**Background**

Builders of assembly and test machines ask our dealers for a compact, motor-driven linear positioning table that arrives ready to bolt down and connect. We are a specialist maker of motion equipment: a precision machining and assembly shop. This is a premium product. Accuracy and service come before price, but cost still counts. We expect to sell 400 a year.

**Goals**

- Travel 200 mm at up to 300 mm/s.
- Carry 170 kg, centred on the top face, with the table level.
- Push 880 N continuously along the travel, at the top face.
- Return to a position within 10 µm from either side; feedback steps finer than 2 µm.
- Signal both ends of travel and a home position at 24 V, all adjustable.
- If power fails at full speed and load, stop without metal striking metal.
- Let a dust-sealed version follow on the same main parts.

**Constraints**

- At most 700 mm long, 125 mm wide and 105 mm high over everything, connectors included. Top face at most 65 mm above the mounting face. Mass at most 7 kg.
- Clean, dry indoor air up to 40 °C.
- Bolts to a machine bed with M5 screws.
- The customer's fixture uses eight M4 screws: two rows 72 mm apart along the travel, each at -42, -30, 1 and 26 mm across from the centre line.
- Motor interface NEMA 23 (38.1 mm pilot, 47.14 mm hole square, 9.525 mm shaft), so that dealers can exchange the motor.
- Existing drives supply 160 V DC, 2.8 A continuous and 8.4 A peak, for a 360 W motor. Their cables end in shell size 14 bayonet plugs: five-pin power, nineteen-way feedback.
- The volume carries only simple tooling, and our deburring tumbler does not take parts over about 400 mm.

**Design reasoning**

## What the load asks of the drive

The payload weighs 170 × 9.81 = 1,670 N. The 880 N push acts at the top face, above the line of drive, so it also tries to tip the carriage. At 300 mm/s the sliding mass holds ½ × 171.7 × 0.3² = 7.7 J. The turning parts add an estimated 3 J, so a stop must absorb about 10.7 J.

## Screw or belt, and which lead

A toothed belt on a 25 mm pulley needs 880 × 0.0125 = 11 N m. A size 23 motor gives about 1 N m, so the belt would need a reducer of about 12:1, with its backlash and length. A ball screw needs no reducer.

With a 5 mm lead and 90% efficiency, 880 N takes 880 × 0.005 / (2π × 0.9) = 0.78 N m. The motor is rated at 0.95 N m, which leaves 0.17 N m for preload and seals. A 10 mm lead would need 1.56 N m. A 4 mm lead would need 4,500 rpm for 300 mm/s; the 5 mm lead needs 3,600 rpm, the motor's rated speed.

The screw is 16 mm in diameter, with a preloaded nut rated at 7.5 kN.

## Where the motor goes

Beside the 95 mm base, a 57 mm motor makes 152 mm, over the 125 mm limit. Under the base it makes 57 + 57 = 114 mm, over the 105 mm limit. In line, the table is 619 mm long, within 700 mm, and needs no belt or gear between motor and screw.

The price is at the underside. The screw axis is 25 mm up and the motor reaches 28.5 mm down, so it hangs 3.5 mm below the base. A thicker floor would cure that, but adds mass and height for every user. I keep the low base for now: the motor overhangs the bed's edge, or the base stands on risers. Whether the builders' beds allow that has yet to be asked of the dealers. If not, the floor must become 3.5 mm thicker, which puts the top face at 60.5 mm and adds about 0.35 kg.

## A low carriage around a covered screw

Two miniature size 9 rails lie 57 mm apart with the screw between them. Four long guide blocks sit 80 mm apart along the travel. Standard size 15 blocks are 24 mm high against 10 mm and would put the top face at 71 mm.

Each block carries 1,670 / 4 = 418 N. The push acts 32 mm above the screw and adds 880 × 32 / 80 / 2 = 176 N. The worst block sees about 594 N against a dynamic rating of 2.55 kN.

A fixed cover arches over the screw. The carriage runs under it and rises on two necks, with 0.9 mm to the cover and 0.8 mm to the base's lips. The necks end in two pads, and a 10 mm steel plate bridges them, carries the fixture's M4 pattern and puts the top face at 57 mm.

For the sealed version, the base has ledges, the pads have strip ways, and the end blocks and carriage have tapped holes. This version leaves the rails open.

## Two rails that don't fight

The right rail lies against a shoulder in the base. The left rail has 0.5 mm of room and takes its place from the carriage, whose guide blocks lie against shoulders of their own. Two fixed shoulders in the base would have to match the carriage exactly, or the blocks would bind.

## Holding the screw

Two 7001 angular contact bearings stand back to back in the drive block and take thrust both ways. A threaded ring clamps their outer rings; a spacer and lock nut clamp the inner ones. At the far end a 6900 bearing slides in its block. Over 40 °C the aluminium base outgrows the steel screw by about 384 × 11.5e-6 × 40 = 0.18 mm, and the bearing has 0.5 mm before it reaches the bumper.

A bellows coupling rated at 4 N m joins screw and motor, against a peak of 2.6 N m. It has no play to spoil the return from either side.

## Running off the end

Limit switches trip about 2 mm beyond the travel. Peak thrust then stops the load in 10.7 J / 2,700 N = 4 mm. The bumpers stand 7 mm beyond, so 1 mm is left for the drive to react, which is 3 ms at full speed. That is tight: the drive's reaction time has to be measured before release, and if it is longer, the switches must be set nearer the travel.

If the table coasts, a polyurethane bumper takes the energy. At an estimated 560 to 900 N/mm it gives 6.2 to 4.9 mm, with 3.5 to 4.4 kN; metal meets after 8 mm.

## Motor and feedback

A bought stator, 48 mm in diameter and 68 mm long, is shrunk into an extruded housing, and a dowel in its keyway clocks it. The NEMA 23 flange locates the shaft in a 6000 bearing; a 608 at the rear slides under a wave washer.

The encoder has 800 lines, so 3,200 counts a turn, or 5 / 3,200 = 1.56 µm. Three Hall latches on its board give commutation.

## Wires that stand still

Nothing electric moves, so there is no cable chain. A magnet on the carriage's side passes three Hall switches in a housing beside the base. They slide along a slot for setting, and their leads run below to a five-pin plug.

Phase leads pass a grommet into the power receptacle, which stands on a riser. The feedback receptacle sits on the encoder cover. Inside the cover its lead makes a loop, so the cover comes off far enough to reach the plug.

## Making 400 a year

The base, screw cover, carriage, motor housing, switch housing and window are sawn from their own extruded profiles. Milling the base from solid would start from 384 × 95 × 36 mm, about 3.5 kg, to leave roughly 1.3 kg. Three of the six dies are for hollow profiles, which cost more; milling is left for seats, faces and holes. Both rail seats are cut in one clamping.

The screw cover reaches 7 mm over each end block, which makes it 384 + 2 × 7 = 398 mm long. Over the blocks' full 12 mm it would be 408 mm, too long for the tumbler. End blocks, motor mount, flange and end bell are milled from 6061; seats that must share an axis are cut together. The far bearing's cap and the magnet's holder are laser cut. Bumpers and switch housing caps are small mouldings. Rails, screw, bearings, coupling and connectors are bought.

## Assembly and service

1. The rails go on, with the left one only started. The carriage slides on with its nut and screw, and the left rail is tightened beside it as it runs along.
2. The drive block, bearing pair, far block and floating bearing follow.
3. With the screw held at both ends, the nut centres itself. Its two screws are tightened through holes in the drive block, which the coupling housing then closes.
4. The motor, built and timed aside, is screwed on, and the second coupling hub is clamped through a hole in the top of the coupling housing.
5. The switch housing and the top plate are fitted. The user bolts down the base, with the carriage first at one end and then at the other, and slides the screw cover in under the plate.

Grease goes onto the rails and screw with a bent nozzle through the two open slots.

## Check against the brief

- Travel 200 mm: met, with 7 mm more to each bumper. Speed 300 mm/s: met, at the motor's rated 3,600 rpm, with nothing in hand.
- Payload 170 kg: met, centred and level only, with 594 N on the worst block against 2.55 kN. There is no brake.
- Thrust 880 N: to be tested. The drive is rated at 900 N, but 880 N holds only if preload, seals and guides take less than the 0.17 N m left for them.
- Feedback step: met, 1.56 µm. Return within 10 µm: to be tested. There is no scale on the carriage, so screw growth is not seen.
- End and home signals: met, by three 24 V switches that slide in a slot.
- Stop after power failure: to be tested, also for the tipping load that a tall payload puts on the guide blocks. How high its centre of gravity may lie has to be worked out first, from the blocks' static load rating and their 80 mm spacing.
- Sealed version: prepared for; its seals are to be tested.
- Size: met, 619 × 113 × 91 mm against 700 × 125 × 105 mm; top face 57 mm against 65 mm. Mass: met, about 6 kg against 7 kg.
- 40 °C air: to be tested. The encoder board is estimated to reach 80 to 100 °C at rated duty, and its plugs bear 105 °C.
- M5 bed screws: met, by sixteen 5.5 mm holes in the floor, with the overhang or risers described; these stay open until the dealers answer.
- Ready to bolt down: missed, because the user has to fit the screw cover afterwards. Before release the cover must get a plugged access hole above each bed screw, so that it can stay on; the plugs have to be worked out, because the carriage passes close above and below them. The model has neither the holes nor the plugs yet.
- Fixture, NEMA 23 face, supply and plugs: met, with eight M4 holes in rows 72 mm apart, a 38.1 mm pilot on a 47.14 mm hole square, a 160 V, 2.8 A motor, and five-pin and nineteen-way receptacles of shell size 14.
- Simple tooling: six extrusion dies and three small moulds; their cost is not worked out.
- Tumbler limit: to be tested with the screw cover, which at 398 mm is 400 - 398 = 2 mm under it; the other parts we make are shorter. The limit is only known as about 400 mm, so a 398 mm length has to be tried in the tumbler before release.
- Cost: not costed. Parts, labour and the tooling's share at 400 a year have to be priced before release.

design.py (build123d, millimetres) builds the pieces and their assembly, and ends with product, the parts list, where each made piece names the folder of its shop programs. Its other words: bodies: what moves as one, the first standing still; joins: how the copies of a body hold; joints: a tree, each at 0 in the pose drawn; couples: gears, screws, belts and cables; cables: drawn only; order: each copy with the way it comes from, and how far; show: about six seconds of the product at work; stands: false if it is held, hung or bolted down; mounted: what a wall, door or bench holds; carries: the load of its use; yearly: how many are made in a year; spec: the ratings, loads, sizes and flows of such a product; drives: what moves each axis; tools: tool points with their payload; unit: two parts of one bought reducer or screw. Part 1 of 3:

FILE: design.py
"""Ball screw positioning table, 200 mm travel, with an in-line size 23 servo motor.

y runs along the table from the base's drive end, away from the motor; heights are measured from the base's underside.
Pieces on the screw's axis are built along their own z; that of the drive block, the motor mount and the motor points to the motor's rear.
"""
import math

from build123d import *


# ---- Standard fasteners
PITCH = {2.5: 0.45, 3: 0.5, 4: 0.7, 5: 0.8}
CORE = {2.5: 2.05, 3: 2.5, 4: 3.3, 5: 4.2}  # tap drills
CLEAR = {2.5: 2.9, 3: 3.4, 4: 4.5, 5: 5.5}
SINK = {3: (6, 3.2), 4: (7.5, 4.2), 5: (10, 5.5)}  # counterbores: diameter, depth
CAP_HEAD = {2.5: (4.5, 2), 3: (5.5, 2.5), 4: (7, 3), 5: (8.5, 4)}  # ISO 4762: head, key
BUTTON_HEAD = {2.5: (4.7, 1.4, 1.5), 3: (5.7, 1.65, 2)}  # ISO 7380: head, height, key
PAN_HEAD = {2.2: (4.2, 1.83), 3: (5.6, 2.4)}  # ISO 7045: head, height
FLAT_HEAD = 6.72  # ISO 10642 M3
SQUARE_NUT = {2.5: (5, 1.6), 3: (5.5, 1.8)}  # DIN 562: side, height
RUN_OUT = 2.5  # pitches of core hole under a blind thread
LEAD_IN = 0.4  # chamfer on bores and spigots
PILOT_PLAY = 0.05  # off the diameter of every spigot
SLIP = 0.02  # off a shaft that slides in its bore
TIGHT = 0.02  # off a dowel hole that grips
DOWEL_PLAY = 0.1  # on the two holes that go over a pair of dowels
DRAFT = 1.5  # degrees, on moulded pieces
PRESS = 0.005  # on a shaft under a pressed bearing, k5
BARB = 0.4  # by which a grommet's lip stands over its hole; a plug's rib has half of it

# ---- The axis
AXIS_Z = 25
LEAD = 5
TRAVEL = 200
TRAVEL_START = 106  # the carriage's middle at the motor end of its travel
CARRIAGE_Y = 157

# ---- Base
BASE_L, BASE_W, BASE_H = 384, 95, 36
LIP_X = 33.5
WALL_X, LIP_Z = 39.5, 32.5
STRIP_X, STRIP_STEP = 36.5, 0.7  # ledges for the series' sealing strips, which this table is without
FLOOR_Z, FLOOR_X = 7, 21
SHOULDER_Z, SEAT_Z = 12.7, 11.5  # rail shoulder and rail seat
RAIL_FLOAT = 0.5  # the right rail lies against its shoulder; the left one has this room, and takes its place from the carriage
FLUTE_X, FLUTE_W, FLUTE_Z = 27, 2, 0.5  # two shallow grooves in the underside
BED_DOWELS, BED_DOWEL = [(33, y) for y in (22, BASE_L - 22)], (4, 4)  # in the underside, for the machine's pins: diameter, depth
TOE_Z, TOE_DEEP = (4.5, 8), 3  # groove for toe clamps
SLOT_Z, SLOT_MOUTH, SLOT_W, SLOT_LIP, SLOT_NUT, SLOT_DEEP = 20.5, 3.4, 6, 1.5, 2.2, 5.2  # T-slot for DIN 562 M3 nuts
FLOOR_HOLE_X, FLOOR_HOLE_Y, FLOOR_SINK = 12.5, (25, 45, 100, 160), (9.5, 3.6)  # for DIN 7984 M5 screws
FLOOR_HOLES = [(s * FLOOR_HOLE_X, BASE_L / 2 + t * y) for s in (-1, 1) for t in (-1, 1) for y in FLOOR_HOLE_Y]
END_SCREWS = [(s * x, z) for s in (-1, 1) for x, z in ((43, 28.5), (36, 6))]
END_DOWELS = [(s * 25, 5.5) for s in (-1, 1)]
END_THREAD, END_DOWEL_D, DOWEL_L, DOWEL_IN = 10, 3, 10, 6

# ---- Rails and guide blocks, miniature size 9
RAIL_L, RAIL_W, RAIL_H, RAIL_WAIST, RAIL_X = 380, 9, 6.5, 7.4, 28.5
RAIL_PITCH, RAIL_HOLES, RAIL_HOLE, RAIL_SINK = 20, 19, 3.5, (6, 3.5)
RAIL_THREAD, RAIL_LEAD_IN = 6, 0.5
RAIL_SCREWS = [(s * RAIL_X, BASE_L / 2 + (k - RAIL_HOLES // 2) * RAIL_PITCH) for s in (-1, 1) for k in range(RAIL_HOLES)]
GUIDE_L, GUIDE_STEEL, GUIDE_W, GUIDE_H, GUIDE_GAP, GUIDE_THREAD = 39.9, 29.9, 20, 10, 2, 3  # the screws stop 0.5 short of the threads' floor
GUIDE_HOLES = [(s * 7.5, t * 8) for s in (-1, 1) for t in (-1, 1)]
GUIDES = [(s * RAIL_X, t * 40) for s in (-1, 1) for t in (-1, 1)]
GUIDE_SCREWS = [(x + u, y + v) for x, y in GUIDES for u, v in GUIDE_HOLES]
GUIDE_TOP = SEAT_Z + GUIDE_H

# ---- Centre cover
COVER_X, COVER_LEDGE_X, COVER_Z, ARCH_R, ARCH_T = 23.3, 20.4, 33.5, 19, 1.5
COVER_REACH = 7  # over each end block; over their full thickness the cover would be too long for the tumbler
COVER_SCREW_X, COVER_SCREW_Z = 18, 3.3  # the heads stay clear of the carriage even where that meets the far block
COVER_THREAD = 4.5

# ---- Carriage and adapter plate
CARRIAGE_L, CARRIAGE_TOP, PAD_X, PAD_Z, PAD_BEVEL = 126, 47, 12.7, 37, 4
NECK_X, BRIDGE_Z = (24.2, 32.7), 32.5
FOOT_X, FOOT_Z, FOOT_STOCK = 38.7, 27, 2
FOOT_SEAT_X = RAIL_X - GUIDE_W / 2  # the shoulders that both rows of guide blocks lie against
STRIP_WAY, STRIP_WAY_Z = (17, 3), 42  # a sealing strip's way through each pad: width, height
DEFLECTOR_X, DEFLECTOR_Z = (16.5, 44), 43  # screws of the caps that lift the strips into these ways
BUMPER_ROOM = (35, 4)  # recess in the far end, which the bumper strikes and swells in: diameter, depth
SADDLE_R, SADDLE_HOLE, NUT_BORE_DEEP, NUT_THREAD = 16.5, 20, 41, 9.5
NUT_ROOM = 0.5  # in which the nut is centred on the screw before its flange is tightened
ACCESS_D, HOLE_CAP = 6, (7.5, 1.5)
TABLE_HOLES = [(s * 42, y) for s in (-1, 1) for y in (-55, -12.5, 12.5, 55)]
TABLE_DOWELS, TABLE_DOWEL_D = [(-42.5, 25.5), (42.5, -25.5)], 4
PLATE_L = 122
PLATE_T = 10
PLATE_HOLES = [(x, t * 36) for t in (-1, 1) for x in (-42, -30, 1, 26)]
TRIP_L, TRIP_T, TRIP_IN, TRIP_SCREWS, TRIP_THREAD = 54, 3, 1.5, (-21, -6), 6
TRIP_H, TRIP_Z, TRIP_PLAY = CARRIAGE_TOP - PAD_Z - 0.4, (CARRIAGE_TOP + PAD_Z) / 2, 0.4
MAGNET, MAGNET_Y, MAGNET_PLAY = (25, 5), 11.5, 0.4

# ---- End blocks
BLOCK_T, CROWN_R, CROWN_BLEND = 12, 17, 3.5
BLOCK_TOP = COVER_Z - AXIS_Z
TOP_HOLE_Z, STRIP_HOLE_X, STRIP_THREAD = 8.3, (28.5, 37), 4
MOUNT_W, BOSS_L = 57, 13.5
MOUNT_H, HOUSING_L = 42, 16
BOSS_FACE = BLOCK_T + BOSS_L
MOUNT_SCREWS, MOUNT_THREAD = [(s * 23.5, y) for s in (-1, 1) for y in (4.5, -13.5)], 9
THRUST = (12, 28, 8, 17.1)  # 7001: bore, outside, width, inner ring
THRUST_Z = -9  # the pair's shoulder
THRUST_END = THRUST_Z + 2 * THRUST[2]
THROAT_D, RING_D, RING_PITCH, RING_RELIEF, PILOT_D, PILOT_Z = 22, 30, 1, 1.5, 31, 15.5
RING_L, RING_NOSE, RING_BORE, RING_PINS = 7.5, (27.4, 2), 20, (12.5, 2.5, 3)  # pins: radius, diameter, depth
SPACER_D, SPACER_L, SPACER_EDGE, RING_EDGE = 16.5, 8, 0.3, 0.7
LOCK_AF, LOCK_L, LOCK_HOLE = 19, 8, 4
LOCK_Z = THRUST_END + SPACER_L
LOCK_SCREW_L, LOCK_TIP_D, LOCK_TIP_OUT, LOCK_TIP_IN = 4, 1.4, 0.7, 0.8  # brass-tipped set screw M3
BUMPER_D, BUMPER_BORE, BUMPER_L, BUMPER_IN = 28, 18, 14.5, 2.5  # TPU 95 Shore A
BUMPER_FLARE = 2  # of its bore at both ends, clear of the far bearing and the nut's wiper
BUMPER_BEAD, BUMPER_LIP, BUMPER_GROOVE = (29.2, 1.4), 1, 29.6  # its bead snaps into a groove behind the seat's lip
FLOAT = (10, 22, 6, 13.8)  # 6900
FLOAT_Z = 3
CAP_W, CAP_T = 53, 1.5
CAP_R, CAP_SCREW_X, CAP_THREAD = 15, 22.5, 6

# ---- Ball screw, nut and coupling
SCREW_D, SCREW_ROOT, BALL_D, NUT_BORE = 16, 13, 3.3, 16.2
SCREW_L = BASE_L + FLOAT_Z + THRUST_Z  # between its two shoulders
JOURNAL_L, JOURNAL_THREAD, DRIVE_END = 33, 10, (8, 16)
TAIL_L, CLIP_GROOVE = 8.2, (9.6, 1.1)  # groove for a DIN 471 10 x 1 circlip
TAIL_KEY = 5  # hexagon socket that holds the screw while its lock nut is tightened
NUT_D, NUT_L, NUT_FLANGE, NUT_FLANGE_R, NUT_EAR_X, NUT_EAR_R, WIPER = 28, 40, 8, 15.5, 19.5, 4, (22, 2)
NUT_KEY_HOLE = 4.5  # a straight driver's way through the drive block to each of the nut's screws
COUPLING_D, COUPLING_L, HUB_L, CLAMP_X, CLAMP_SEAT = 25, 32, 10.5, 8.3, 3.5
COUPLING_Z = 4  # from the boss's face

# ---- Motor mount
MOUNT_L, MOTOR_PLATE_T = 40.5, 6.5
MOUNT_BORE, MOUNT_THROAT, MOUNT_SPIGOT, MOUNT_WEB = 34, 27, 3, 2
KEY_HOLE_D, KEY_HOLES = 9.5, [(s * 7.5, z) for s in (-1, 1) for z in (9, 31.5)]
MOTOR_PLATE_BORE, MOTOR_PLATE_SPIGOT = 29, 2
NEMA_PILOT, NEMA_PILOT_L, NEMA_RECESS, NEMA_SQUARE, NEMA_HOLE = 38.1, 1.6, 2, 47.14, 5  # NEMA 23 face
NEMA_HOLES = [(s * NEMA_SQUARE / 2, t * NEMA_SQUARE / 2) for s in (-1, 1) for t in (-1, 1)]
MOTOR_Y = -(BOSS_FACE + MOUNT_L + MOTOR_PLATE_T)

# ---- Motor; its z is measured from the flange's face
NOTCH, NOTCH_R, RIB_R, FLANGE_R = 17.5, 5, 2.5, 4
FLANGE_T, FRAME_L, BELL_T, HOOD_L = 7, 106, 5.5, 29
BELL_Z = FLANGE_T + FRAME_L
HOOD_Z = BELL_Z + BELL_T
TIE = (24.5, 12.5)
TIE_SCREWS = [(s * TIE[0], t * TIE[1]) for s in (-1, 1) for t in (-1, 1)]
HOOD_SCREWS = [(y, x) for x, y in TIE_SCREWS]
TIE_THREAD, SPIGOT_L, REGISTER_D, REGISTER_L = 9, 3, 47, 5
STATOR_D, STATOR_BORE, STATOR_Z, STACK_L, STATOR_SLOTS = 48, 27, 24, 68, 12
STATOR_SEAT = STATOR_D - 0.07  # a shrink fit: 0.07 loose in a housing at 150 C, still 0.03 tight in a motor at 90 C
STATOR_PIN, STATOR_PIN_Z, KEYWAY = (3, 6), STATOR_Z + STACK_L - 4, (3.1, 1.8)  # a dowel in the housing's underside clocks the stack by its keyway
COIL_D, COIL_L = (42, 29), 9.5  # the coil heads keep 2.5 of air to the housing and the flange
ROTOR_D, ROTOR_BORE, POLES, BOND = 26, 14, 8, 0.04
FRONT, FRONT_Z, FRONT_HOLE = (10, 26, 8, 15.1), 0.5, 20  # 6000: each ring lies between a shoulder and a circlip
BORE_CLIP_GROOVE = (27.2, 1.3)  # for a DIN 472 26 x 1.2 circlip
REAR, REAR_Z, WAVE_H = (8, 22, 7, 12.5), 107.5, 1.2  # 608 and its wave washer
SHAFT_D, SHAFT_OUT, SHAFT_COLLAR, SHAFT_FRONT, SHAFT_REAR, SHAFT_END = 9.525, 21, 17, 13, 12, (6, 135)
COLLAR_L, CLIP_LAND = 10, 1.4
CENTRE_HOLE = 2.5  # depth of the 60 degree centres that it is ground between
HUB_D, HUB_Z, BELL_HOLE, HOOD_BORE, HOOD_SPIGOT = 29, 105.5, 10, 46, 2
LEAD_HOLE, LEAD_HOLE_Y, BUSH_BORE = 6, -18.5, 1.8  # the thermal switch's plug passes this hole
BOARD_D, BOARD_T = 44, 1.6
ENCODER_BORE, ENCODER_SCREW_X, ENCODER_THREAD, ENCODER_FLAT, STANDOFF = 10, 18, 6.5, 17, (6, 3.2, 3)
ENCODER_Z = HOOD_Z + HOOD_SPIGOT + STANDOFF[2]
ENCODER_OUT, ENCODER_IN = (0, 16.5), (-12, -11.5)  # its two sockets
OUT_WAYS, IN_WAYS, IN_TURN = 13, 2, 135
HEADER_W, HEADER_H, HEADER_DEEP, HEADER_WALL, HEADER_GRIP, MATED_H = 3, 4.7, 3, 0.5, 0.04, 6.5  # Molex Pico-Clasp, 1 mm pitch
READER_H, READER_GAP = 1.05, 0.75  # the code wheel is set so far over its reader by a feeler
WHEEL_D, TRACK_R, WHEEL_T, WHEEL_HUB, WHEEL_Z = 24, 10.2, 0.6, (12, 8), ENCODER_Z + BOARD_T + READER_H + READER_GAP
WHEEL_SET = 0.6  # room on the shaft under the wheel
POLE_RING, HALL_LATCH_R = (12.1, 24, 3), 9.5  # commutation magnet on the wheel's back: bore, outside, width; the latches under it
HOOD_RIM, HOOD_INSET, HOOD_ROUND = 7, 1.2, 1.5
HOOD_DEEP, HOOD_SEAT = 26, 20.5
TOWER_W, TOWER_FOOT, TOWER_TOP, TOWER_R = 30, 31, 50, 3
RISER_H, POWER_Z = 10.5, BELL_Z - TOWER_W / 2
TOWER_THREAD, POWER_THREAD = 7, 4.5
TOWER_SEAT, TOWER_WAY = 8, 18  # depth of the receptacle's cut-out, and the lead's way under it
PHASE_SLOT, PHASE_SLOT_Z, EARTH_Z, LINER = (14, 7), POWER_Z - 1.5, POWER_Z + 6.5, 0.75
GROMMET_L = 5.6  # between its lips

# ---- Bayonet receptacles, MIL-DTL-26482 shell size 14
SOCKET_W, SOCKET_T, SOCKET_R, SOCKET_SQUARE, SOCKET_HOLE = 28.6, 1.6, 2.5, 23, 22
SHELL_D, SHELL_BORE, SHELL_L, SHELL_ROOT, INSERT_TOP = 22.2, 18.6, 11.3, 0.8, 3
SHELL_TAIL, INSERT_D, CUP_L = (20.9, 3.5), 17, 2.5  # rear barrel of a box-mount receptacle
SHELL_KEYS, SHELL_STUDS = ((90, 3), (195, 1.6), (230, 1.6), (305, 1.6), (355, 1.6)), (30, 150, 270)
SOCKET_SCREWS = [(s * SOCKET_SQUARE / 2, t * SOCKET_SQUARE / 2) for s in (-1, 1) for t in (-1, 1)]
FEEDBACK_Z = SOCKET_W / 2
O_RING, O_GROOVE = (24, 1), (1.5, 0.75)  # bore, cord; width, depth: squeezed by a quarter when the metal faces meet
POWER_PINS = [(4.5, 0.7), (0, 2.5), (-4.5, 0.7), (-2.4, -3.8), (2.4, -3.8)]  # three phases, spare, earth
PIN_ROWS = {2: (0, 1), 1: (-1.5, 1.5), 0: (-1, 0, 1, 2), -1: (-1.5, -0.5, 0.5, 1.5), -2: (0, 1)}  # 14 of 19 places
FEEDBACK_PINS = [(3.3 * k, 3.3 * math.sin(math.radians(60)) * row) for row, places in PIN_ROWS.items() for k in places]
TAG_D, TAG_T, TAG_BEND, TAG_H = 5.5, 0.3, 3.5, 2.5
STAR_WASHER = (3.2, 6, 0.4)  # DIN 6797 A: bore, outside, thickness

# ---- Sensor pack; its heights are measured from its underside
PACK_L, PACK_W, PACK_H, PACK_WALL, PACK_Y, PACK_Z = 269, 18, 23.5, 1.8, 82, 12.5
PACK_X = -(BASE_W + PACK_W) / 2
GROOVE_Z, GROOVE_DEEP, GROOVE_LIP = (20.8, 22.3), 0.8, 0.4
WINDOW_T, WINDOW_PLAY, WINDOW_END = 1.2, 0.3, 0.4  # it slides, and has room to grow at each end
SHELF_Z, SHELF_T, SHELF_GAP, NUT_WAY = 15.5, 1.2, 3.2, (5.4, 2)  # T-slot for DIN 562 M2.5 nuts, with walls and ledges as thick as the shelf
PORTS, PORT_D, PORT_R, PORT_GAP = [(s * 6.2, 2.6) for s in (-1, 1)], 1.8, 2.2, 0.9
PACK_SCREW_Y = (55, 165)
END_CAP_T, END_CAP_R, END_CAP_HOLE = 4, 1.5, 2.5
PLUG_Z, PLUG_D, PLUG_L, PLUG_BOSS = 9.5, 9.5, 8.5, (13, 10.5, 2)
PLUG_THREAD, PLUG_HOLE, PLUG_POCKET, PLUG_ROOT, PLUG_NUT = 8, 8.2, (12, 11.8, 3), 0.6, (10.5, 2)
PLUG_BORE, PLUG_FLATS = 6, 7  # two flats keep the plug from turning
PLUG_PANEL = END_CAP_T + PLUG_BOSS[2]
SENSOR_W, SENSOR_H, SENSOR_NOSE, SENSOR_TAIL, SENSOR_NUB = 12, 4, 20.5, 5.5, (4.5, 2.5, 3)
SENSORS = [(105, 0), (298, 0), (330, 180)]  # screw's y and turn: near limit, home, far limit

UP = (Align.CENTER, Align.CENTER, Align.MIN)
DOWN = (Align.CENTER, Align.CENTER, Align.MAX)


# ---- Features that many pieces share
def rounded(corners):
    """A sketch through corners (x, y) or (x, y, radius), anticlockwise."""
    with BuildSketch() as sketch:
        Polygon(*[c[:2] for c in corners], align=None)
        for radius in sorted({c[2] for c in corners if len(c) > 2}):
            fillet([v for v in sketch.vertices() if any(c[2:] == (radius,) and math.dist(c[:2], (v.X, v.Y)) < 1e-6 for c in corners)], radius)
    return sketch.sketch


def both_sides(right):
    """The corners of a symmetric outline, from those of its right half."""
    return right + [(-c[0], *c[1:]) for c in reversed(right)]


def drilled(d, depth):
    Cylinder(d / 2, depth, align=DOWN, mode=Mode.SUBTRACT)


def tapped(d, depth):
    """A blind thread, with the core hole under it."""
    drilled(d, depth)
    drilled(CORE[d], depth + RUN_OUT * PITCH[d])


def counterbored(d, through):
    drilled(CLEAR[d], through)
    drilled(*SINK[d])


def bored(d, depth):
    """A seat with its lead-in."""
    drilled(d, depth)
    Cone(d / 2, d / 2 + LEAD_IN, LEAD_IN, align=DOWN, mode=Mode.SUBTRACT)


def spigot(d, length):
    """A pilot with its lead-in."""
    Cylinder(d / 2, length - LEAD_IN, align=UP)
    with Locations((0, 0, length - LEAD_IN)):
        Cone(d / 2, d / 2 - LEAD_IN, LEAD_IN, align=UP)


def grooved(d, width, depth):
    """A ring groove whose inner wall has the diameter d."""
    add(make_ring(d, d + 2 * width, depth).moved(Pos(0, 0, -depth)), mode=Mode.SUBTRACT)


def facing(way, *points):
    """Places on a face that looks along way."""
    return Locations(*[Plane(p, z_dir=way) for p in points])


def turned(corners):
    """Revolves a half section of (radius, z) about z."""
    with BuildSketch(Plane.XZ) as half:
        Polygon(*corners, align=None)
    revolve(half.sketch, Axis.Z)


def make_ring(bore, outside, length):
    with BuildPart() as ring:
        Cylinder(outside / 2, length, align=UP)
        Cylinder(bore / 2, length, align=UP, mode=Mode.SUBTRACT)
    return ring.part


# ---- Base, cover and carriage
def base_section(stock=0):
    """The extruded channel; stock is what the underside has for facing."""
    side, mouth, nut = BASE_W / 2, SLOT_MOUTH / 2, SLOT_W / 2
    lip, back, root = side - SLOT_LIP, side - SLOT_LIP - SLOT_NUT, side - SLOT_DEEP
    flute = (FLUTE_X - FLUTE_W / 2, FLUTE_X + FLUTE_W / 2)
    slot = [(side, -mouth, 0.4), (lip, -mouth), (lip, -nut), (back, -nut), (back, -mouth), (root, -mouth, 0.5)]
    return rounded(both_sides([
        (flute[0], -stock), (flute[0], FLUTE_Z, 0.4), (flute[1], FLUTE_Z, 0.4), (flute[1], -stock), (side, -stock),
        (side, TOE_Z[0], 0.4), (side - TOE_DEEP, TOE_Z[0], 0.5), (side - TOE_DEEP, TOE_Z[1], 0.5), (side, TOE_Z[1], 0.4),
        *[(c[0], SLOT_Z + c[1], *c[2:]) for c in slot], *[(c[0], SLOT_Z - c[1], *c[2:]) for c in reversed(slot)],
        (side, BASE_H, 0.6), (STRIP_X, BASE_H), (STRIP_X, BASE_H - STRIP_STEP), (LIP_X, BASE_H - STRIP_STEP, 0.4),
        (LIP_X, LIP_Z, 0.4), (WALL_X, LIP_Z, 1), (WALL_X, SHOULDER_Z, 0.5), (FLOOR_X, SHOULDER_Z), (FLOOR_X, FLOOR_Z, 2)]))


def make_base():
    with BuildPart() as base:
        extrude(Plane.XZ * base_section(), BASE_L, dir=(0, 1, 0))
        with Locations((-RAIL_FLOAT / 2, BASE_L / 2, SEAT_Z)):  # rail seats, with the right rail's shoulder
            Box(2 * RAIL_X + RAIL_W + RAIL_FLOAT, BASE_L, SHOULDER_Z - SEAT_Z, align=UP, mode=Mode.SUBTRACT)
        with Locations(*[(x, y, SEAT_Z) for x, y in RAIL_SCREWS]):
            tapped(3, RAIL_THREAD)
        with Locations(*[(x, y, FLOOR_Z) for x, y in FLOOR_HOLES]):
            drilled(CLEAR[5], FLOOR_Z)
            drilled(*FLOOR_SINK)
        with facing((0, 0, -1), *[(x, y, 0) for x, y in BED_DOWELS]):
            drilled(*BED_DOWEL)
        for y, way in ((0, (0, -1, 0)), (BASE_L, (0, 1, 0))):
            with facing(way, *[(x, y, z) for x, z in END_SCREWS]):
                tapped(4, END_THREAD)
            with facing(way, *[(x, y, z) for x, z in END_DOWELS]):
                drilled(END_DOWEL_D - TIGHT, DOWEL_IN + 1)
    return base.part


def cover_section():
    ledge = BASE_H - STRIP_STEP
    with BuildSketch() as section:
        add(rounded(both_sides([(COVER_X, COVER_Z, 0.4), (COVER_X, ledge, 0.4), (COVER_LEDGE_X, ledge), (COVER_LEDGE_X, BASE_H)])))
        with Locations((0, AXIS_Z)):
            Circle(ARCH_R)
            Circle(ARCH_R - ARCH_T, mode=Mode.SUBTRACT)
        with Locations((0, COVER_Z)):
            Rectangle(BASE_W, BASE_H, align=(Align.CENTER, Align.MAX), mode=Mode.SUBTRACT)
        fillet(section.vertices().group_by(Axis.Y)[0].sort_by(Axis.X)[1:3], CROWN_BLEND)  # clears the end blocks' blends
    return section.sketch


COVER_SCREWS = [(s * COVER_SCREW_X, y) for s in (-1, 1) for y in (-COVER_SCREW_Z, BASE_L + COVER_SCREW_Z)]


def make_centre_cover():
    with BuildPart() as cover:
        extrude(Plane.XZ.offset(COVER_REACH) * cover_section(), BASE_L + 2 * COVER_REACH, dir=(0, 1, 0))
        with Locations(*[(x, y, BASE_H) for x, y in COVER_SCREWS]):
            drilled(CLEAR[2.5], BASE_H - COVER_Z)
    return cover.part


def carriage_section(stock=0):
    """Two pads on necks that pass between the cover and the base's lips; stock is what the pads have for facing."""
    side, foot, top = BASE_W / 2, GUIDE_TOP - FOOT_STOCK, CARRIAGE_TOP + stock
    with BuildSketch() as section:
        add(rounded(both_sides([
            (FOOT_X, foot), (FOOT_X, FOOT_Z, 0.4), (NECK_X[1], FOOT_Z, 0.4), (NECK_X[1], PAD_Z, 0.5), (side, PAD_Z, 0.4), (side, top),
            (PAD_X, top), (PAD_X, PAD_Z + PAD_BEVEL, 1), (PAD_X + PAD_BEVEL, PAD_Z, 1), (NECK_X[0], PAD_Z, 0.5), (NECK_X[0], BRIDGE_Z, 0.5)])))
        with Locations((0, AXIS_Z)):
            Circle(SADDLE_R)
            Circle(SADDLE_HOLE / 2, mode=Mode.SUBTRACT)
        with Locations(*[(s * RAIL_X, STRIP_WAY_Z) for s in (-1, 1)]):
            RectangleRounded(*STRIP_WAY, 0.5, mode=Mode.SUBTRACT)
    return section.sketch


DEFLECTOR_SCREWS = [(s * x, DEFLECTOR_Z) for s in (-1, 1) for x in DEFLECTOR_X]


def make_carriage():
    end = -CARRIAGE_L / 2
    with BuildPart() as carriage:
        extrude(Plane.XZ * carriage_section(), CARRIAGE_L / 2, both=True)
        with Locations(*[(s * (FOOT_SEAT_X + GUIDE_W), 0, GUIDE_TOP) for s in (-1, 1)]):  # seats of the guide blocks
            Box(2 * GUIDE_W, CARRIAGE_L, FOOT_STOCK, align=DOWN, mode=Mode.SUBTRACT)
        with Locations(*[(x, y, CARRIAGE_TOP) for x, y in GUIDE_SCREWS]):
            drilled(*HOLE_CAP)
            drilled(ACCESS_D, CARRIAGE_TOP - FOOT_Z)
            drilled(CLEAR[3], CARRIAGE_TOP - GUIDE_TOP)
        with Locations(*[(x, y, CARRIAGE_TOP) for x, y in TABLE_HOLES]):
            drilled(5, CARRIAGE_TOP - PAD_Z)
        with Locations(*[(x, y, CARRIAGE_TOP) for x, y in TABLE_DOWELS]):
            drilled(TABLE_DOWEL_D - TIGHT, CARRIAGE_TOP - PAD_Z)
        with facing((0, -1, 0), (0, end, AXIS_Z)):
            bored(NUT_D + NUT_ROOM, NUT_BORE_DEEP)
        with facing((0, -1, 0), *[(s * NUT_EAR_X, end, AXIS_Z) for s in (-1, 1)]):
            tapped(4, NUT_THREAD)
        with facing((0, 1, 0), (0, -end, AXIS_Z)):
            drilled(*BUMPER_ROOM)
        for s in (-1, 1):
            with facing((0, s, 0), *[(x, -s * end, z) for x, z in DEFLECTOR_SCREWS]):
                tapped(2.5, STRIP_THREAD)
        with Locations((-BASE_W / 2, 0, TRIP_Z)):  # seat of the trip plate
            Box(2 * TRIP_IN, TRIP_L + TRIP_PLAY, CARRIAGE_TOP - PAD_Z, mode=Mode.SUBTRACT)
        with facing((-1, 0, 0), *[(TRIP_IN - BASE_W / 2, y, TRIP_Z) for y in TRIP_SCREWS]):
            tapped(3, TRIP_THREAD)
    return carriage.part


def make_adapter_plate():
    with BuildPart() as plate:
        Box(BASE_W, PLATE_L, PLATE_T, align=UP)
        with Locations(*[(x, y, PLATE_T) for x, y in TABLE_HOLES]):
            counterbored(5, PLATE_T)
        with Locations(*[(x, y, PLATE_T) for x, y in PLATE_HOLES]):
            drilled(4, PLATE_T)
        with Locations(*[(x, y, PLATE_T) for x, y in TABLE_DOWELS]):
            drilled(TABLE_DOWEL_D + DOWEL_PLAY, PLATE_T)
    return plate.part


def trip_outline():
    """Its x runs along the table; the magnet lies in its window."""
    with BuildSketch() as outline:
        RectangleRounded(TRIP_L, TRIP_H, 1)
        with Locations((MAGNET_Y, 0)):
            RectangleRounded(*[size + MAGNET_PLAY for size in MAGNET], 0.4, mode=Mode.SUBTRACT)
    return outline.sketch


def make_trip_plate():
    with BuildPart() as plate:
        extrude(trip_outline(), TRIP_T)
        with Locations(*[(y, 0, TRIP_T) for y in TRIP_SCREWS]):
            CounterSinkHole(CLEAR[3] / 2, FLAT_HEAD / 2, counter_sink_angle=90)
    return plate.part


# ---- End blocks and what they hold
def crowned(width, bottom, crown=CROWN_R):
    """An end block's outline about the screw: flat shoulders, and a crown under the cover's arch."""
    with BuildSketch() as outline:
        with Locations((0, bottom)):
            Rectangle(width, BLOCK_TOP - bottom, align=(Align.CENTER, Align.MIN))
        Circle(crown)
        fillet([v for v in outline.vertices() if abs(math.hypot(v.X, v.Y) - crown) < 1e-6], CROWN_BLEND)
    return outline.sketch


BLOCK_SCREWS = [(x, z - AXIS_Z) for x, z in END_SCREWS]
BLOCK_DOWELS = [(x, z - AXIS_Z) for x, z in END_DOWELS]
BLOCK_DOWEL_DEEP = DOWEL_L - DOWEL_IN + 1


def end_block_holes():
    with Locations(*[(x, y, BLOCK_T) for x, y in BLOCK_SCREWS]):
        counterbored(4, BLOCK_T)
    with facing((0, 0, -1), *[(x, y, 0) for x, y in BLOCK_DOWELS]):
        drilled(END_DOWEL_D + DOWEL_PLAY, BLOCK_DOWEL_DEEP)
    with facing((0, 1, 0), *[(s * COVER_SCREW_X, BLOCK_TOP, COVER_SCREW_Z) for s in (-1, 1)]):
        tapped(2.5, COVER_THREAD)
    with facing((0, 1, 0), *[(s * x, BLOCK_TOP, TOP_HOLE_Z) for s in (-1, 1) for x in STRIP_HOLE_X]):  # for the clamps of the series' sealing strips
        tapped(2.5, STRIP_THREAD)


def bumper_seat():
    bored(BUMPER_D, BUMPER_IN)
    with Locations((0, 0, -BUMPER_LIP)):
        drilled(BUMPER_GROOVE, BUMPER_IN - BUMPER_LIP)


def make_drive_block():
    with BuildPart() as block:
        extrude(crowned(BASE_W, -AXIS_Z), BLOCK_T)
        extrude(crowned(MOUNT_W, -MOUNT_H / 2), BOSS_FACE)
        Cylinder(CROWN_R, HOUSING_L, align=DOWN)  # the bearing housing inside the base
        with Locations((0, 0, BOSS_FACE)):
            bored(PILOT_D, BOSS_FACE - PILOT_Z)
            drilled(RING_D, BOSS_FACE - THRUST_END - 1)
            drilled(RING_D - RING_PITCH, BOSS_FACE - THRUST_END + RING_RELIEF)
            drilled(THRUST[1], BOSS_FACE - THRUST_Z)
            drilled(THROAT_D, BOSS_FACE + HOUSING_L)
        with facing((0, 0, -1), (0, 0, -HOUSING_L)):
            bumper_seat()
        with Locations(*[(x, y, BOSS_FACE) for x, y in MOUNT_SCREWS]):
            tapped(4, MOUNT_THREAD)
        with Locations(*[(s * NUT_EAR_X, 0, BOSS_FACE) for s in (-1, 1)]):  # the coupling housing closes them
            drilled(NUT_KEY_HOLE, BOSS_FACE)
        with facing((0, -1, 0), (0, -MOUNT_H / 2, LOCK_Z + LOCK_L / 2)):  # way to the lock nut's set screw
            drilled(LOCK_HOLE, MOUNT_H / 2)
        end_block_holes()
    return block.part


def make_far_block():
    with BuildPart() as block:
        extrude(crowned(BASE_W, -AXIS_Z), BLOCK_T)
        with Locations((0, 0, BLOCK_T)):
            bored(FLOAT[1], BLOCK_T)  # H7: the outer ring slides
        with facing((0, 0, -1), (0, 0, 0)):
            bumper_seat()
        with Locations(*[(s * CAP_SCREW_X, 0, BLOCK_T) for s in (-1, 1)]):
            tapped(3, CAP_THREAD)
        end_block_holes()
    return block.part


def bearing_cap_outline():
    with BuildSketch() as outline:
        RectangleRounded(CAP_W, 2 * BLOCK_TOP, 2)
        Circle(CAP_R)
        fillet([v for v in outline.vertices() if abs(math.hypot(v.X, v.Y) - CAP_R) < 1e-6], CROWN_BLEND)
    return outline.sketch


def make_bearing_cap():
    with BuildPart() as cap:
        extrude(bearing_cap_outline(), CAP_T)
        with GridLocations(2 * CAP_SCREW_X, 0, 2, 1):
            Hole(CLEAR[3] / 2)
    return cap.part


def make_retaining_ring():
    """Threaded M30 x 1; its nose clamps the outer rings of the thrust pair."""
    r, bore, nose, edge = RING_D / 2, RING_BORE / 2, RING_NOSE[0] / 2, RING_EDGE
    with BuildPart() as ring:
        turned([(bore, 0), (nose, 0), (nose, RING_NOSE[1]), (r - edge, RING_NOSE[1]), (r, RING_NOSE[1] + edge),
                (r, RING_L - edge), (r - edge, RING_L), (bore, RING_L)])
        with Locations((0, 0, RING_L)):
            with PolarLocations(RING_PINS[0], 4):  # for a pin spanner
                drilled(*RING_PINS[1:])
    return ring.part


SPACER_BORE = THRUST[0] + PILOT_PLAY


def make_bearing_spacer():
    with BuildPart() as spacer:
        add(make_ring(SPACER_BORE, SPACER_D, SPACER_L))
        chamfer(spacer.edges().filter_by(GeomType.CIRCLE), SPACER_EDGE)
    return spacer.part


def make_bumper():
    """z = 0 is its foot, whose bead has a lead-in."""
    bore, r, bead, high = BUMPER_BORE / 2, BUMPER_D / 2, BUMPER_BEAD[0] / 2, BUMPER_BEAD[1]
    mouth, lean = bore + BUMPER_FLARE, (BUMPER_L - high) * math.tan(math.radians(DRAFT))
    with BuildPart() as bumper:
        turned([(mouth, 0), (r, 0), (bead, bead - r), (bead, high), (r, high), (r - lean, BUMPER_L), (mouth, BUMPER_L), (bore + lean, BUMPER_L - BUMPER_FLARE), (bore, high)])
    return bumper.part


# ---- Motor mount
def make_coupling_housing():
    with BuildPart() as housing:
        Box(MOUNT_W, MOUNT_H, MOUNT_L, align=UP)
        with facing((0, 0, -1), (0, 0, 0)):
            spigot(PILOT_D - PILOT_PLAY, MOUNT_SPIGOT)
        with Locations((0, 0, MOUNT_L)):
            bored(MOUNT_BORE, MOUNT_L - MOUNT_WEB)
            drilled(MOUNT_THROAT, MOUNT_L + MOUNT_SPIGOT)
        with Locations(*[(x, y, MOUNT_L) for x, y in MOUNT_SCREWS]):
            drilled(CLEAR[4], MOUNT_L)
        with facing((0, 1, 0), *[(x, MOUNT_H / 2, z) for x, z in KEY_HOLES]):  # ways to the coupling's clamp screws
            drilled(KEY_HOLE_D, MOUNT_H / 2)
    return housing.part


def make_motor_plate():
    with BuildPart() as plate:
        Box(MOUNT_W, MOUNT_W, MOTOR_PLATE_T, align=UP)
        with facing((0, 0, -1), (0, 0, 0)):
            spigot(MOUNT_BORE - PILOT_PLAY, MOTOR_PLATE_SPIGOT)
        with Locations((0, 0, MOTOR_PLATE_T)):
            bored(NEMA_PILOT, NEMA_RECESS)
            drilled(MOTOR_PLATE_BORE, MOTOR_PLATE_T + MOTOR_PLATE_SPIGOT)
        with Locations(*[(x, y, MOTOR_PLATE_T) for x, y in MOUNT_SCREWS]):
            counterbored(4, MOTOR_PLATE_T)
        with Locations(*[(x, y, MOTOR_PLATE_T) for x, y in NEMA_HOLES]):
            drilled(4, MOTOR_PLATE_T)
    return plate.part


# ---- Motor
def motor_corners(side=MOUNT_W / 2):
    """The right half of a square whose corners are notched for the flange screws."""
    return [(NOTCH, -MOUNT_W / 2, RIB_R), (NOTCH, -NOTCH, NOTCH_R), (side, -NOTCH, RIB_R), (side, NOTCH, RIB_R), (NOTCH, NOTCH, NOTCH_R), (NOTCH, MOUNT_W / 2, RIB_R)]


def motor_outline():
    return rounded(both_sides(motor_corners()))


def hood_outline(inset=0):
    """The motor's section with the connector tower on top."""
    return rounded(both_sides([*motor_corners(MOUNT_W / 2 - inset), (TOWER_W / 2, TOWER_FOOT, NOTCH_R), (TOWER_W / 2, TOWER_TOP)]))


def make_motor_flange():
    top = FLANGE_T + REGISTER_L
    with BuildPart() as flange:
        with BuildSketch():
            RectangleRounded(MOUNT_W, MOUNT_W, FLANGE_R)
        extrude(amount=FLANGE_T)
        with Locations((0, 0, FLANGE_T)):
            spigot(REGISTER_D - PILOT_PLAY, REGISTER_L)
        with facing((0, 0, -1), (0, 0, 0)):
            spigot(NEMA_PILOT - PILOT_PLAY, NEMA_PILOT_L)
        with Locations((0, 0, top)):
            bored(FRONT[1], top - FRONT_Z)
            drilled(FRONT_HOLE, top + NEMA_PILOT_L)
        with Locations((0, 0, FRONT_Z + FRONT[2] + BORE_CLIP_GROOVE[1])):
            drilled(*BORE_CLIP_GROOVE)
        with Locations(*[(x, y, FLANGE_T) for x, y in NEMA_HOLES]):
            drilled(NEMA_HOLE, FLANGE_T)
        with facing((0, 0, -1), *[(x, y, 0) for x, y in TIE_SCREWS]):
            counterbored(3, FLANGE_T)
    return flange.part


def make_motor_housing():
    top = MOUNT_W / 2
    with BuildPart() as housing:
        extrude(Plane.XY.offset(FLANGE_T) * motor_outline(), FRAME_L)
        with Locations((0, 0, BELL_Z)):
            bored(STATOR_SEAT, BELL_Z - STATOR_Z)
        with facing((0, 0, -1), (0, 0, FLANGE_T)):
            bored(REGISTER_D, FRAME_L)
        for z, way in ((FLANGE_T, (0, 0, -1)), (BELL_Z, (0, 0, 1))):
            with facing(way, *[(x, y, z) for x, y in TIE_SCREWS]):
                tapped(3, TIE_THREAD)
        with facing((0, 1, 0), *[(u, top, POWER_Z + v) for u, v in SOCKET_SCREWS]):
            tapped(2.5, POWER_THREAD)
        with facing((0, 1, 0), (0, top, EARTH_Z)):
            drilled(3, top)
        with facing((0, -1, 0), (0, -top, STATOR_PIN_Z)):
            drilled(STATOR_PIN[0] - TIGHT, top)
        with BuildSketch(Plane.XZ):  # way for the phase leads
            with Locations((0, PHASE_SLOT_Z)):
                SlotOverall(*PHASE_SLOT)
        extrude(amount=-top, mode=Mode.SUBTRACT)
    return housing.part


def make_end_bell():
    back = HOOD_Z + HOOD_SPIGOT
    with BuildPart() as bell:
        extrude(Plane.XY.offset(BELL_Z) * motor_outline(), BELL_T)
        with facing((0, 0, -1), (0, 0, BELL_Z)):
            spigot(STATOR_SEAT - PILOT_PLAY, SPIGOT_L)
            spigot(HUB_D, BELL_Z - HUB_Z)
        with Locations((0, 0, HOOD_Z)):
            spigot(HOOD_BORE - PILOT_PLAY, HOOD_SPIGOT)
        with facing((0, 0, -1), (0, 0, HUB_Z)):
            bored(REAR[1], REAR_Z + REAR[2] + WAVE_H - HUB_Z)  # H7: the outer ring slides
            drilled(BELL_HOLE, back - HUB_Z)
        with Locations(*[(s * ENCODER_SCREW_X, 0, back) for s in (-1, 1)]):
            tapped(3, ENCODER_THREAD)
        with Locations((0, LEAD_HOLE_Y, back)):
            drilled(LEAD_HOLE, back - BELL_Z + SPIGOT_L)
        with Locations(*[(x, y, HOOD_Z) for x, y in TIE_SCREWS]):
            counterbored(3, BELL_T)
        with Locations(*[(x, y, HOOD_Z) for x, y in HOOD_SCREWS]):
            drilled(3, BELL_T)
    return bell.part


def make_encoder_cover():
    with BuildPart() as hood:
        extrude(hood_outline(HOOD_INSET), HOOD_L)
        fillet(hood.edges().group_by(Axis.Z)[-1], HOOD_ROUND)
        extrude(hood_outline(), HOOD_RIM)
        with BuildSketch(Plane.XZ.offset(-TOWER_TOP)):  # rounds the tower's front corners
            Rectangle(TOWER_W + 2, 2 * TOWER_R)
            RectangleRounded(TOWER_W, HOOD_L, TOWER_R, align=(Align.CENTER, Align.MIN), mode=Mode.SUBTRACT)
        extrude(amount=TOWER_TOP - TOWER_FOOT - NOTCH_R / 2, mode=Mode.SUBTRACT)
        with facing((0, 0, -1), (0, 0, 0)):
            bored(HOOD_BORE, HOOD_DEEP)
        with facing((0, 1, 0), (0, TOWER_TOP, FEEDBACK_Z)):
            drilled(SOCKET_HOLE, TOWER_SEAT)
            drilled(TOWER_WAY, TOWER_TOP)
            grooved(O_RING[0], *O_GROOVE)
        with facing((0, 1, 0), *[(u, TOWER_TOP, FEEDBACK_Z + v) for u, v in SOCKET_SCREWS]):
            tapped(2.5, TOWER_THREAD)
        with Locations(*[(x, y, HOOD_L) for x, y in HOOD_SCREWS]):
            drilled(CLEAR[3], HOOD_L)
            drilled(SINK[3][0], HOOD_L - HOOD_SEAT)
    return hood.part


def make_connector_riser():
    with BuildPart() as riser:
        with BuildSketch():
            RectangleRounded(TOWER_W, TOWER_W, TOWER_R)
        extrude(amount=RISER_H)
        chamfer(riser.edges().group_by(Axis.Z)[-1], LEAD_IN)
        Hole(SOCKET_HOLE / 2)
        with Locations(*SOCKET_SCREWS):
            Hole(CLEAR[2.5] / 2)
        for z, way in ((0, (0, 0, -1)), (RISER_H, (0, 0, 1))):
            with facing(way, (0, 0, z)):
                grooved(O_RING[0], *O_GROOVE)
    return riser.part


SHAFT_STEPS = [  # diameter, and the z at which it ends
    (SHAFT_D, FRONT_Z - CLIP_GROOVE[1] - CLIP_LAND), (FRONT[0] + PRESS, FRONT_Z + FRONT[2]), (SHAFT_FRONT, STATOR_Z - 2), (ROTOR_BORE - BOND, STATOR_Z + STACK_L),
    (SHAFT_COLLAR, STATOR_Z + STACK_L + COLLAR_L), (SHAFT_REAR, REAR_Z), (REAR[0] + PRESS, REAR_Z + REAR[2] + 1), (REAR[0] - 0.2, WHEEL_Z - WHEEL_SET),
    (SHAFT_END[0] - SLIP, SHAFT_END[1])]


def shaft_profile(edge=0.3):
    """(radius, z) along the motor shaft, with a lead-in on every step that has room for one."""
    first, last = SHAFT_STEPS[0][0] / 2, SHAFT_STEPS[-1][0] / 2
    points = [(first - edge, -SHAFT_OUT), (first, edge - SHAFT_OUT)]
    for (d, z), (after, _) in zip(SHAFT_STEPS, SHAFT_STEPS[1:]):
        a, b = d / 2, after / 2
        if abs(b - a) <= 2 * edge:
            points += [(a, z), (b, z + 2 * abs(b - a))]
        elif b > a:
            points += [(a, z), (b - edge, z), (b, z + edge)]
        else:
            points += [(a, z - edge), (a - edge, z), (b, z)]
    return points + [(last, SHAFT_END[1] - edge), (last - edge, SHAFT_END[1])]


def make_motor_shaft():
    mouth = CENTRE_HOLE * math.tan(math.radians(30))
    with BuildPart() as shaft:
        turned([(0, CENTRE_HOLE - SHAFT_OUT), (mouth, -SHAFT_OUT), *shaft_profile(), (mouth, SHAFT_END[1]), (0, SHAFT_END[1] - CENTRE_HOLE)])
        with Locations((0, 0, FRONT_Z)):
            grooved(CLIP_GROOVE[0], FRONT[0] / 2, CLIP_GROOVE[1])
    return shaft.part


def make_encoder_board():
    with BuildPart() as board:
        add(make_ring(ENCODER_BORE, BOARD_D, BOARD_T))
        split(bisect_by=Plane.XZ.offset(ENCODER_FLAT), keep=Keep.BOTTOM)  # the thermal switch's leads pass this flat
        with GridLocations(2 * ENCODER_SCREW_X, 0, 2, 1):
            Hole(STANDOFF[1] / 2)
    return board.part


# ---- Sensor pack
def pack_section():
    """A channel with a shelf for the switches, a T-slot for their nuts and a hollow wire way under it, and two screw ports."""
    side, inner, under = PACK_W / 2, PACK_W / 2 - PACK_WALL, SHELF_Z - SHELF_T
    way, gap, ledge = NUT_WAY[0] / 2, SHELF_GAP / 2, under - NUT_WAY[1]
    with BuildSketch() as section:
        add(rounded(both_sides([
            (side, 0, 1), (side, PACK_H, 0.4), (inner - GROOVE_LIP, PACK_H, 0.4), (inner - GROOVE_LIP, GROOVE_Z[1], 0.4), (inner + GROOVE_DEEP, GROOVE_Z[1]),
            (inner + GROOVE_DEEP, GROOVE_Z[0]), (inner - GROOVE_LIP, GROOVE_Z[0]), (inner - GROOVE_LIP, SHELF_Z, 0.4)])))
        add(rounded(both_sides([
            (inner, PACK_WALL), (inner, under, 0.4), (way + SHELF_T, under, 0.4), (way + SHELF_T, ledge - SHELF_T, 0.4),
            (gap, ledge - SHELF_T, 0.4), (gap, ledge, 0.4), (way, ledge), (way, under)])), mode=Mode.SUBTRACT)
        for x, z in PORTS:
            with Locations((x, z)):
                Circle(PORT_R)
                Circle(PORT_D / 2, mode=Mode.SUBTRACT)
                Rectangle(PORT_R + 0.2, PORT_GAP, rotation=135 if x > 0 else 45, align=(Align.MIN, Align.CENTER), mode=Mode.SUBTRACT)
    return section.sketch


def make_sensor_housing():
    with BuildPart() as housing:
        extrude(Plane.XZ * pack_section(), PACK_L, dir=(0, 1, 0))
        with Locations((0, PACK_L / 2, SHELF_Z)):  # the slot that the switches are set along
            Box(SHELF_GAP, PACK_L, SHELF_T, align=DOWN, mode=Mode.SUBTRACT)
        with facing((-1, 0, 0), *[(-PACK_W / 2, y, SLOT_Z - PACK_Z) for y in PACK_SCREW_Y]):
            drilled(ACCESS_D, PACK_WALL)
            drilled(CLEAR[3], PACK_W)
    return housing.part


def window_section():
    """A lid that stands flush between the housing's walls, with a foot in each wall's groove."""
    side, under = PACK_W / 2 - PACK_WALL - GROOVE_LIP - WINDOW_PLAY, PACK_H - WINDOW_T
    low, high, tip = GROOVE_Z[0], GROOVE_Z[1] - WINDOW_PLAY, side + GROOVE_LIP + GROOVE_DEEP
    return rounded(both_sides([(side - WINDOW_T, under, 0.6), (side - WINDOW_T, low, 0.6), (tip, low), (tip, high), (side, high), (side, PACK_H, 0.6)]))


def make_sensor_window():
    with BuildPart() as window:
        extrude(Plane.XZ.offset(-WINDOW_END) * window_section(), PACK_L - 2 * WINDOW_END, dir=(0, 1, 0))
    return window.part


def plug_section(d):
    """The plug's thread with its two flats, or the hole for it."""
    with BuildSketch() as section:
        Circle(d / 2)
        Rectangle(PLUG_FLATS + d - PLUG_THREAD, d, mode=Mode.INTERSECT)
    return section.sketch


def make_sensor_end_cap():
    with BuildPart() as cap:
        with BuildSketch():
            RectangleRounded(PACK_W, PACK_H, 2, align=(Align.CENTER, Align.MIN))
        extrude(amount=END_CAP_T, taper=DRAFT)
        fillet(cap.edges().group_by(Axis.Z)[-1], END_CAP_R)
        with Locations(*PORTS):
            Hole(END_CAP_HOLE / 2)
    return cap.part


def make_sensor_plug_cap():
    with BuildPart() as cap:
        add(make_sensor_end_cap())
        with Locations((0, PLUG_Z, END_CAP_T)):
            Cone(PLUG_BOSS[0] / 2, PLUG_BOSS[1] / 2, PLUG_BOSS[2], align=UP)
        extrude(Pos(0, PLUG_Z) * plug_section(PLUG_HOLE), PLUG_PANEL, mode=Mode.SUBTRACT)
        with Locations((0, PLUG_Z, 0)):  # room for the plug's nut
            Cone(PLUG_POCKET[0] / 2, PLUG_POCKET[1] / 2, PLUG_POCKET[2], align=UP, mode=Mode.SUBTRACT)
        roots = (PLUG_POCKET[1] / 2, PLUG_BOSS[0] / 2)
        fillet([e for e in cap.edges().filter_by(GeomType.CIRCLE) if any(abs(e.radius - r) < 1e-6 for r in roots)], PLUG_ROOT)
    return cap.part


# ---- Bought: guides and ball screw
def rail_section(play=0):
    w, n, h = RAIL_W / 2 + play, RAIL_WAIST / 2 + play, RAIL_H
    return rounded(both_sides([(w, -play), (w, h * 0.45), (n, h * 0.58), (n, h * 0.68), (w, h * 0.8), (w, h * 0.95 + play), (w - h * 0.05, h + play)]))


def make_guide_rail():
    with BuildPart() as rail:
        Box(RAIL_W, RAIL_L, RAIL_H, align=UP)
        chamfer(rail.edges().filter_by(Axis.Z) + rail.edges().filter_by(Axis.X).group_by(Axis.Z)[-1], RAIL_LEAD_IN)
        extrude(Plane.XZ * rail_section(), RAIL_L / 2, both=True, mode=Mode.INTERSECT)
        with Locations((0, 0, RAIL_H)):
            with GridLocations(0, RAIL_PITCH, 1, RAIL_HOLES):
                CounterBoreHole(RAIL_HOLE / 2, RAIL_SINK[0] / 2, RAIL_SINK[1])
    return rail.part

def make_guide_block():
    with BuildPart() as block:
        with Locations((0, 0, GUIDE_GAP)):
            Box(GUIDE_W, GUIDE_STEEL, GUIDE_H - GUIDE_GAP, align=UP)
            Box(GUIDE_W - 0.6, GUIDE_L, GUIDE_H - GUIDE_GAP - 0.4, align=UP)  # ball returns and wipers
        extrude(Plane.XZ * rail_section(0.15), GUIDE_L / 2, both=True, mode=Mode.SUBTRACT)
        with Locations(*[(x, y, GUIDE_H) for x, y in GUIDE_HOLES]):
            drilled(3, GUIDE_THREAD)
    return block.part


def make_ball_screw():
    """z = 0 is its shoulder at the thrust pair."""
    r, root, journal, tail, end = SCREW_D / 2, SCREW_ROOT / 2, THRUST[0] / 2, (FLOAT[0] + PRESS) / 2, DRIVE_END[0] / 2
    clip, relief, tip = -SCREW_L - FLOAT[2], JOURNAL_L - JOURNAL_THREAD, JOURNAL_L + DRIVE_END[1]
    with BuildPart() as track:  # one turn of the ball track
        with BuildLine() as helix:
            Helix(LEAD, LEAD, root + BALL_D / 2)
        with BuildSketch(Plane.XZ):
            with Locations((root + BALL_D / 2, 0)):
                Circle(BALL_D / 2)
        sweep(path=helix.line, is_frenet=True)
    with BuildPart() as screw:
        turned([(0, -SCREW_L - TAIL_L), (tail - LEAD_IN, -SCREW_L - TAIL_L), (tail, LEAD_IN - SCREW_L - TAIL_L),
                (tail, clip - CLIP_GROOVE[1]), (CLIP_GROOVE[0] / 2, clip - CLIP_GROOVE[1]), (CLIP_GROOVE[0] / 2, clip), (tail, clip),
                (tail, -SCREW_L), (root, -SCREW_L), (root, 1 - SCREW_L), (r, 2.5 - SCREW_L), (r, 0), (journal, 0),
                (journal, relief - 1.5), (journal - 0.7, relief - 1.5), (journal - 0.7, relief), (journal, relief),
                (journal, JOURNAL_L - 0.7), (journal - 0.7, JOURNAL_L), (end, JOURNAL_L), (end, tip - LEAD_IN), (end - LEAD_IN, tip), (0, tip)])
        hex_socket(TAIL_KEY, TAIL_KEY - SCREW_L - TAIL_L, TAIL_KEY)
        with Locations(*[Location((0, 0, -k * LEAD), (0, 0, 90)) for k in range(2, math.ceil(SCREW_L / LEAD) + 1)]):  # runs out at the tail, where the nut goes on
            add(track.part, mode=Mode.SUBTRACT)
    return screw.part


def make_ball_nut():
    """z = 0 is the seat of its oval flange."""
    with BuildPart() as nut:
        with BuildSketch():
            Circle(NUT_FLANGE_R)
            slope = math.asin((NUT_FLANGE_R - NUT_EAR_R) / NUT_EAR_X)
            u, v = math.sin(slope), math.cos(slope)
            Polygon(*both_sides([(NUT_FLANGE_R * u, -NUT_FLANGE_R * v), (NUT_EAR_X + NUT_EAR_R * u, -NUT_EAR_R * v),
                                 (NUT_EAR_X + NUT_EAR_R * u, NUT_EAR_R * v), (NUT_FLANGE_R * u, NUT_FLANGE_R * v)]), align=None)
            with GridLocations(2 * NUT_EAR_X, 0, 2, 1):
                Circle(NUT_EAR_R)
                Circle(CLEAR[4] / 2, mode=Mode.SUBTRACT)
        extrude(amount=NUT_FLANGE)
        with facing((0, 0, -1), (0, 0, 0)):
            spigot(NUT_D - SLIP, NUT_L)
        Hole(NUT_BORE / 2)
        with Locations((0, 0, NUT_FLANGE - WIPER[1]), (0, 0, -NUT_L)):
            Cylinder(WIPER[0] / 2, WIPER[1], align=UP, mode=Mode.SUBTRACT)
    return nut.part


def make_nut_wiper():
    return make_ring(NUT_BORE, *WIPER)


def make_lock_nut():
    with BuildPart() as nut:
        with BuildSketch():
            RegularPolygon(LOCK_AF / 2, 6, major_radius=False)
        extrude(amount=LOCK_L)
        Hole(THRUST[0] / 2)
        with facing((0, -1, 0), (0, -LOCK_AF / 2, LOCK_L / 2)):
            drilled(3, LOCK_AF / 2)
    return nut.part


def make_coupling_hub(bore):
    """A slit clamp hub; its screw stands upright at +x."""
    with BuildPart() as hub:
        add(make_ring(bore, COUPLING_D, HUB_L))
        chamfer(hub.edges().filter_by(GeomType.CIRCLE), LEAD_IN)
        Box(COUPLING_D, 1, HUB_L, align=(Align.MIN, Align.CENTER, Align.MIN), mode=Mode.SUBTRACT)
        with facing((0, 1, 0), (CLAMP_X, COUPLING_D / 2, HUB_L / 2)):
            drilled(SINK[3][0], COUPLING_D / 2 - CLAMP_SEAT)
            drilled(CLEAR[3], COUPLING_D / 2)
            drilled(3, COUPLING_D)
    return hub.part


def make_coupling_bellows(folds=5, wall=0.3):
    length, crest, root = COUPLING_L - 2 * HUB_L, COUPLING_D / 2 - 0.5, COUPLING_D / 2 - 3.5
    step = length / folds
    outside = [(r, step * (k + t)) for k in range(folds) for r, t in ((root, 0), (root, 0.15), (crest, 0.25), (crest, 0.75), (root, 0.85))]
    inside = [(r - wall, step * (k + t)) for k in range(folds) for r, t in ((root, 0.3), (crest, 0.4), (crest, 0.6), (root, 0.7))]
    with BuildPart() as bellows:
        turned([(root - wall, 0), *[c for i, c in enumerate(outside) if i % 5 or not i], (root, length), (root - wall, length), *reversed(inside)])
    return bellows.part


def make_inner_ring(bearing):
    return make_ring(bearing[0], bearing[3], bearing[2])


def make_outer_ring(bearing):
    """With the balls and seals."""
    with BuildPart() as ring:
        add(make_ring(bearing[3] + 0.6, bearing[1], bearing[2]))
        chamfer(ring.edges().filter_by(GeomType.CIRCLE).sort_by(SortBy.RADIUS)[-2:], 0.3)
    return ring.part


def make_sprung_bearing(ring, ball=3.97):
    """The "inner" or "outer" ring of the motor's rear bearing, whose row of balls passes the wave washer's push to the shaft."""
    with BuildPart() as part:
        add(make_inner_ring(REAR) if ring == "inner" else make_outer_ring(REAR))
        with Locations((0, 0, REAR[2] / 2)):
            if ring == "inner":
                Torus((REAR[0] + REAR[1]) / 4, ball / 2 + SLIP, mode=Mode.SUBTRACT)
            else:
                Torus((REAR[0] + REAR[1]) / 4, ball / 2)
    return part.part


def make_circlip(thick=1, lug=3.3, back=1.8, hole=1.5, wide=3, gap=2.4):
    inner, across = CLIP_GROOVE[0] / 2, (gap + wide) / 2
    with BuildPart() as ring:
        with BuildSketch():
            with Locations((0, 0.2 * back)):
                Circle(inner + 0.8 * back)
            with Locations((-across, -0.6 * inner), (across, -0.6 * inner)):
                Rectangle(wide, inner + lug, align=(Align.CENTER, Align.MAX))
            Circle(inner + lug, mode=Mode.INTERSECT)
            Circle(inner, mode=Mode.SUBTRACT)
            Rectangle(gap, inner + 2 * lug, align=(Align.CENTER, Align.MAX), mode=Mode.SUBTRACT)
            with Locations(*[(s * across, -math.sqrt((inner + lug - hole) ** 2 - across**2)) for s in (-1, 1)]):
                Circle(hole / 2, mode=Mode.SUBTRACT)
        extrude(amount=thick)
    return ring.part


def make_bore_circlip(thick=1.2, lug=4.7, back=2.8, hole=2, gap=5.3):
    outer, across = BORE_CLIP_GROOVE[0] / 2, gap / 2 + hole
    reach = outer - lug + hole
    turn = math.asin(across / reach)
    with BuildPart() as ring:
        with BuildSketch() as flat:
            Circle(outer + back)
            with Locations((0, -0.2 * back)):
                Circle(outer - 0.8 * back, mode=Mode.SUBTRACT)
            with Locations(Rot(0, 0, math.degrees(turn)) * Pos(-gap / 4, -outer)):
                Rectangle(2 * hole + gap / 2, 2 * lug)
            mirror(about=Plane.YZ)
            Circle(outer, mode=Mode.INTERSECT)
            Rectangle(gap, 2 * outer, align=(Align.CENTER, Align.MAX), mode=Mode.SUBTRACT)
            fillet(flat.vertices(), 0.2 * back)
            with Locations(*[(s * across, -reach * math.cos(turn)) for s in (-1, 1)]):
                Circle(hole / 2, mode=Mode.SUBTRACT)
        extrude(amount=thick)
    return ring.part


def make_wave_washer(outside=21.6, bore=17.8, thick=0.3):
    wave, turns = (WAVE_H - thick) / 2, [math.radians(a) for a in range(0, 360, 10)]
    rims = [Edge.make_spline([(d / 2 * math.cos(a), d / 2 * math.sin(a), wave + wave * math.cos(3 * a)) for a in turns], periodic=True) for d in (bore, outside)]
    with BuildPart() as washer:
        extrude(Face.make_surface_from_curves(*rims), amount=thick, dir=(0, 0, 1))
    return washer.part


# ---- Bought: inside the motor
def make_stator_stack():
    with BuildPart() as stack:
        add(make_ring(STATOR_BORE, STATOR_D, STACK_L))
        with PolarLocations(STATOR_BORE / 2, STATOR_SLOTS, 360 / STATOR_SLOTS / 2):  # slot mouths between the teeth
            Box(2.4, 1.2, STACK_L, align=UP, mode=Mode.SUBTRACT)
        with Locations((0, -STATOR_D / 2, 0)):  # behind a tooth, opposite the phase leads
            Box(KEYWAY[0], 2 * KEYWAY[1], STACK_L, align=UP, mode=Mode.SUBTRACT)
    return stack.part
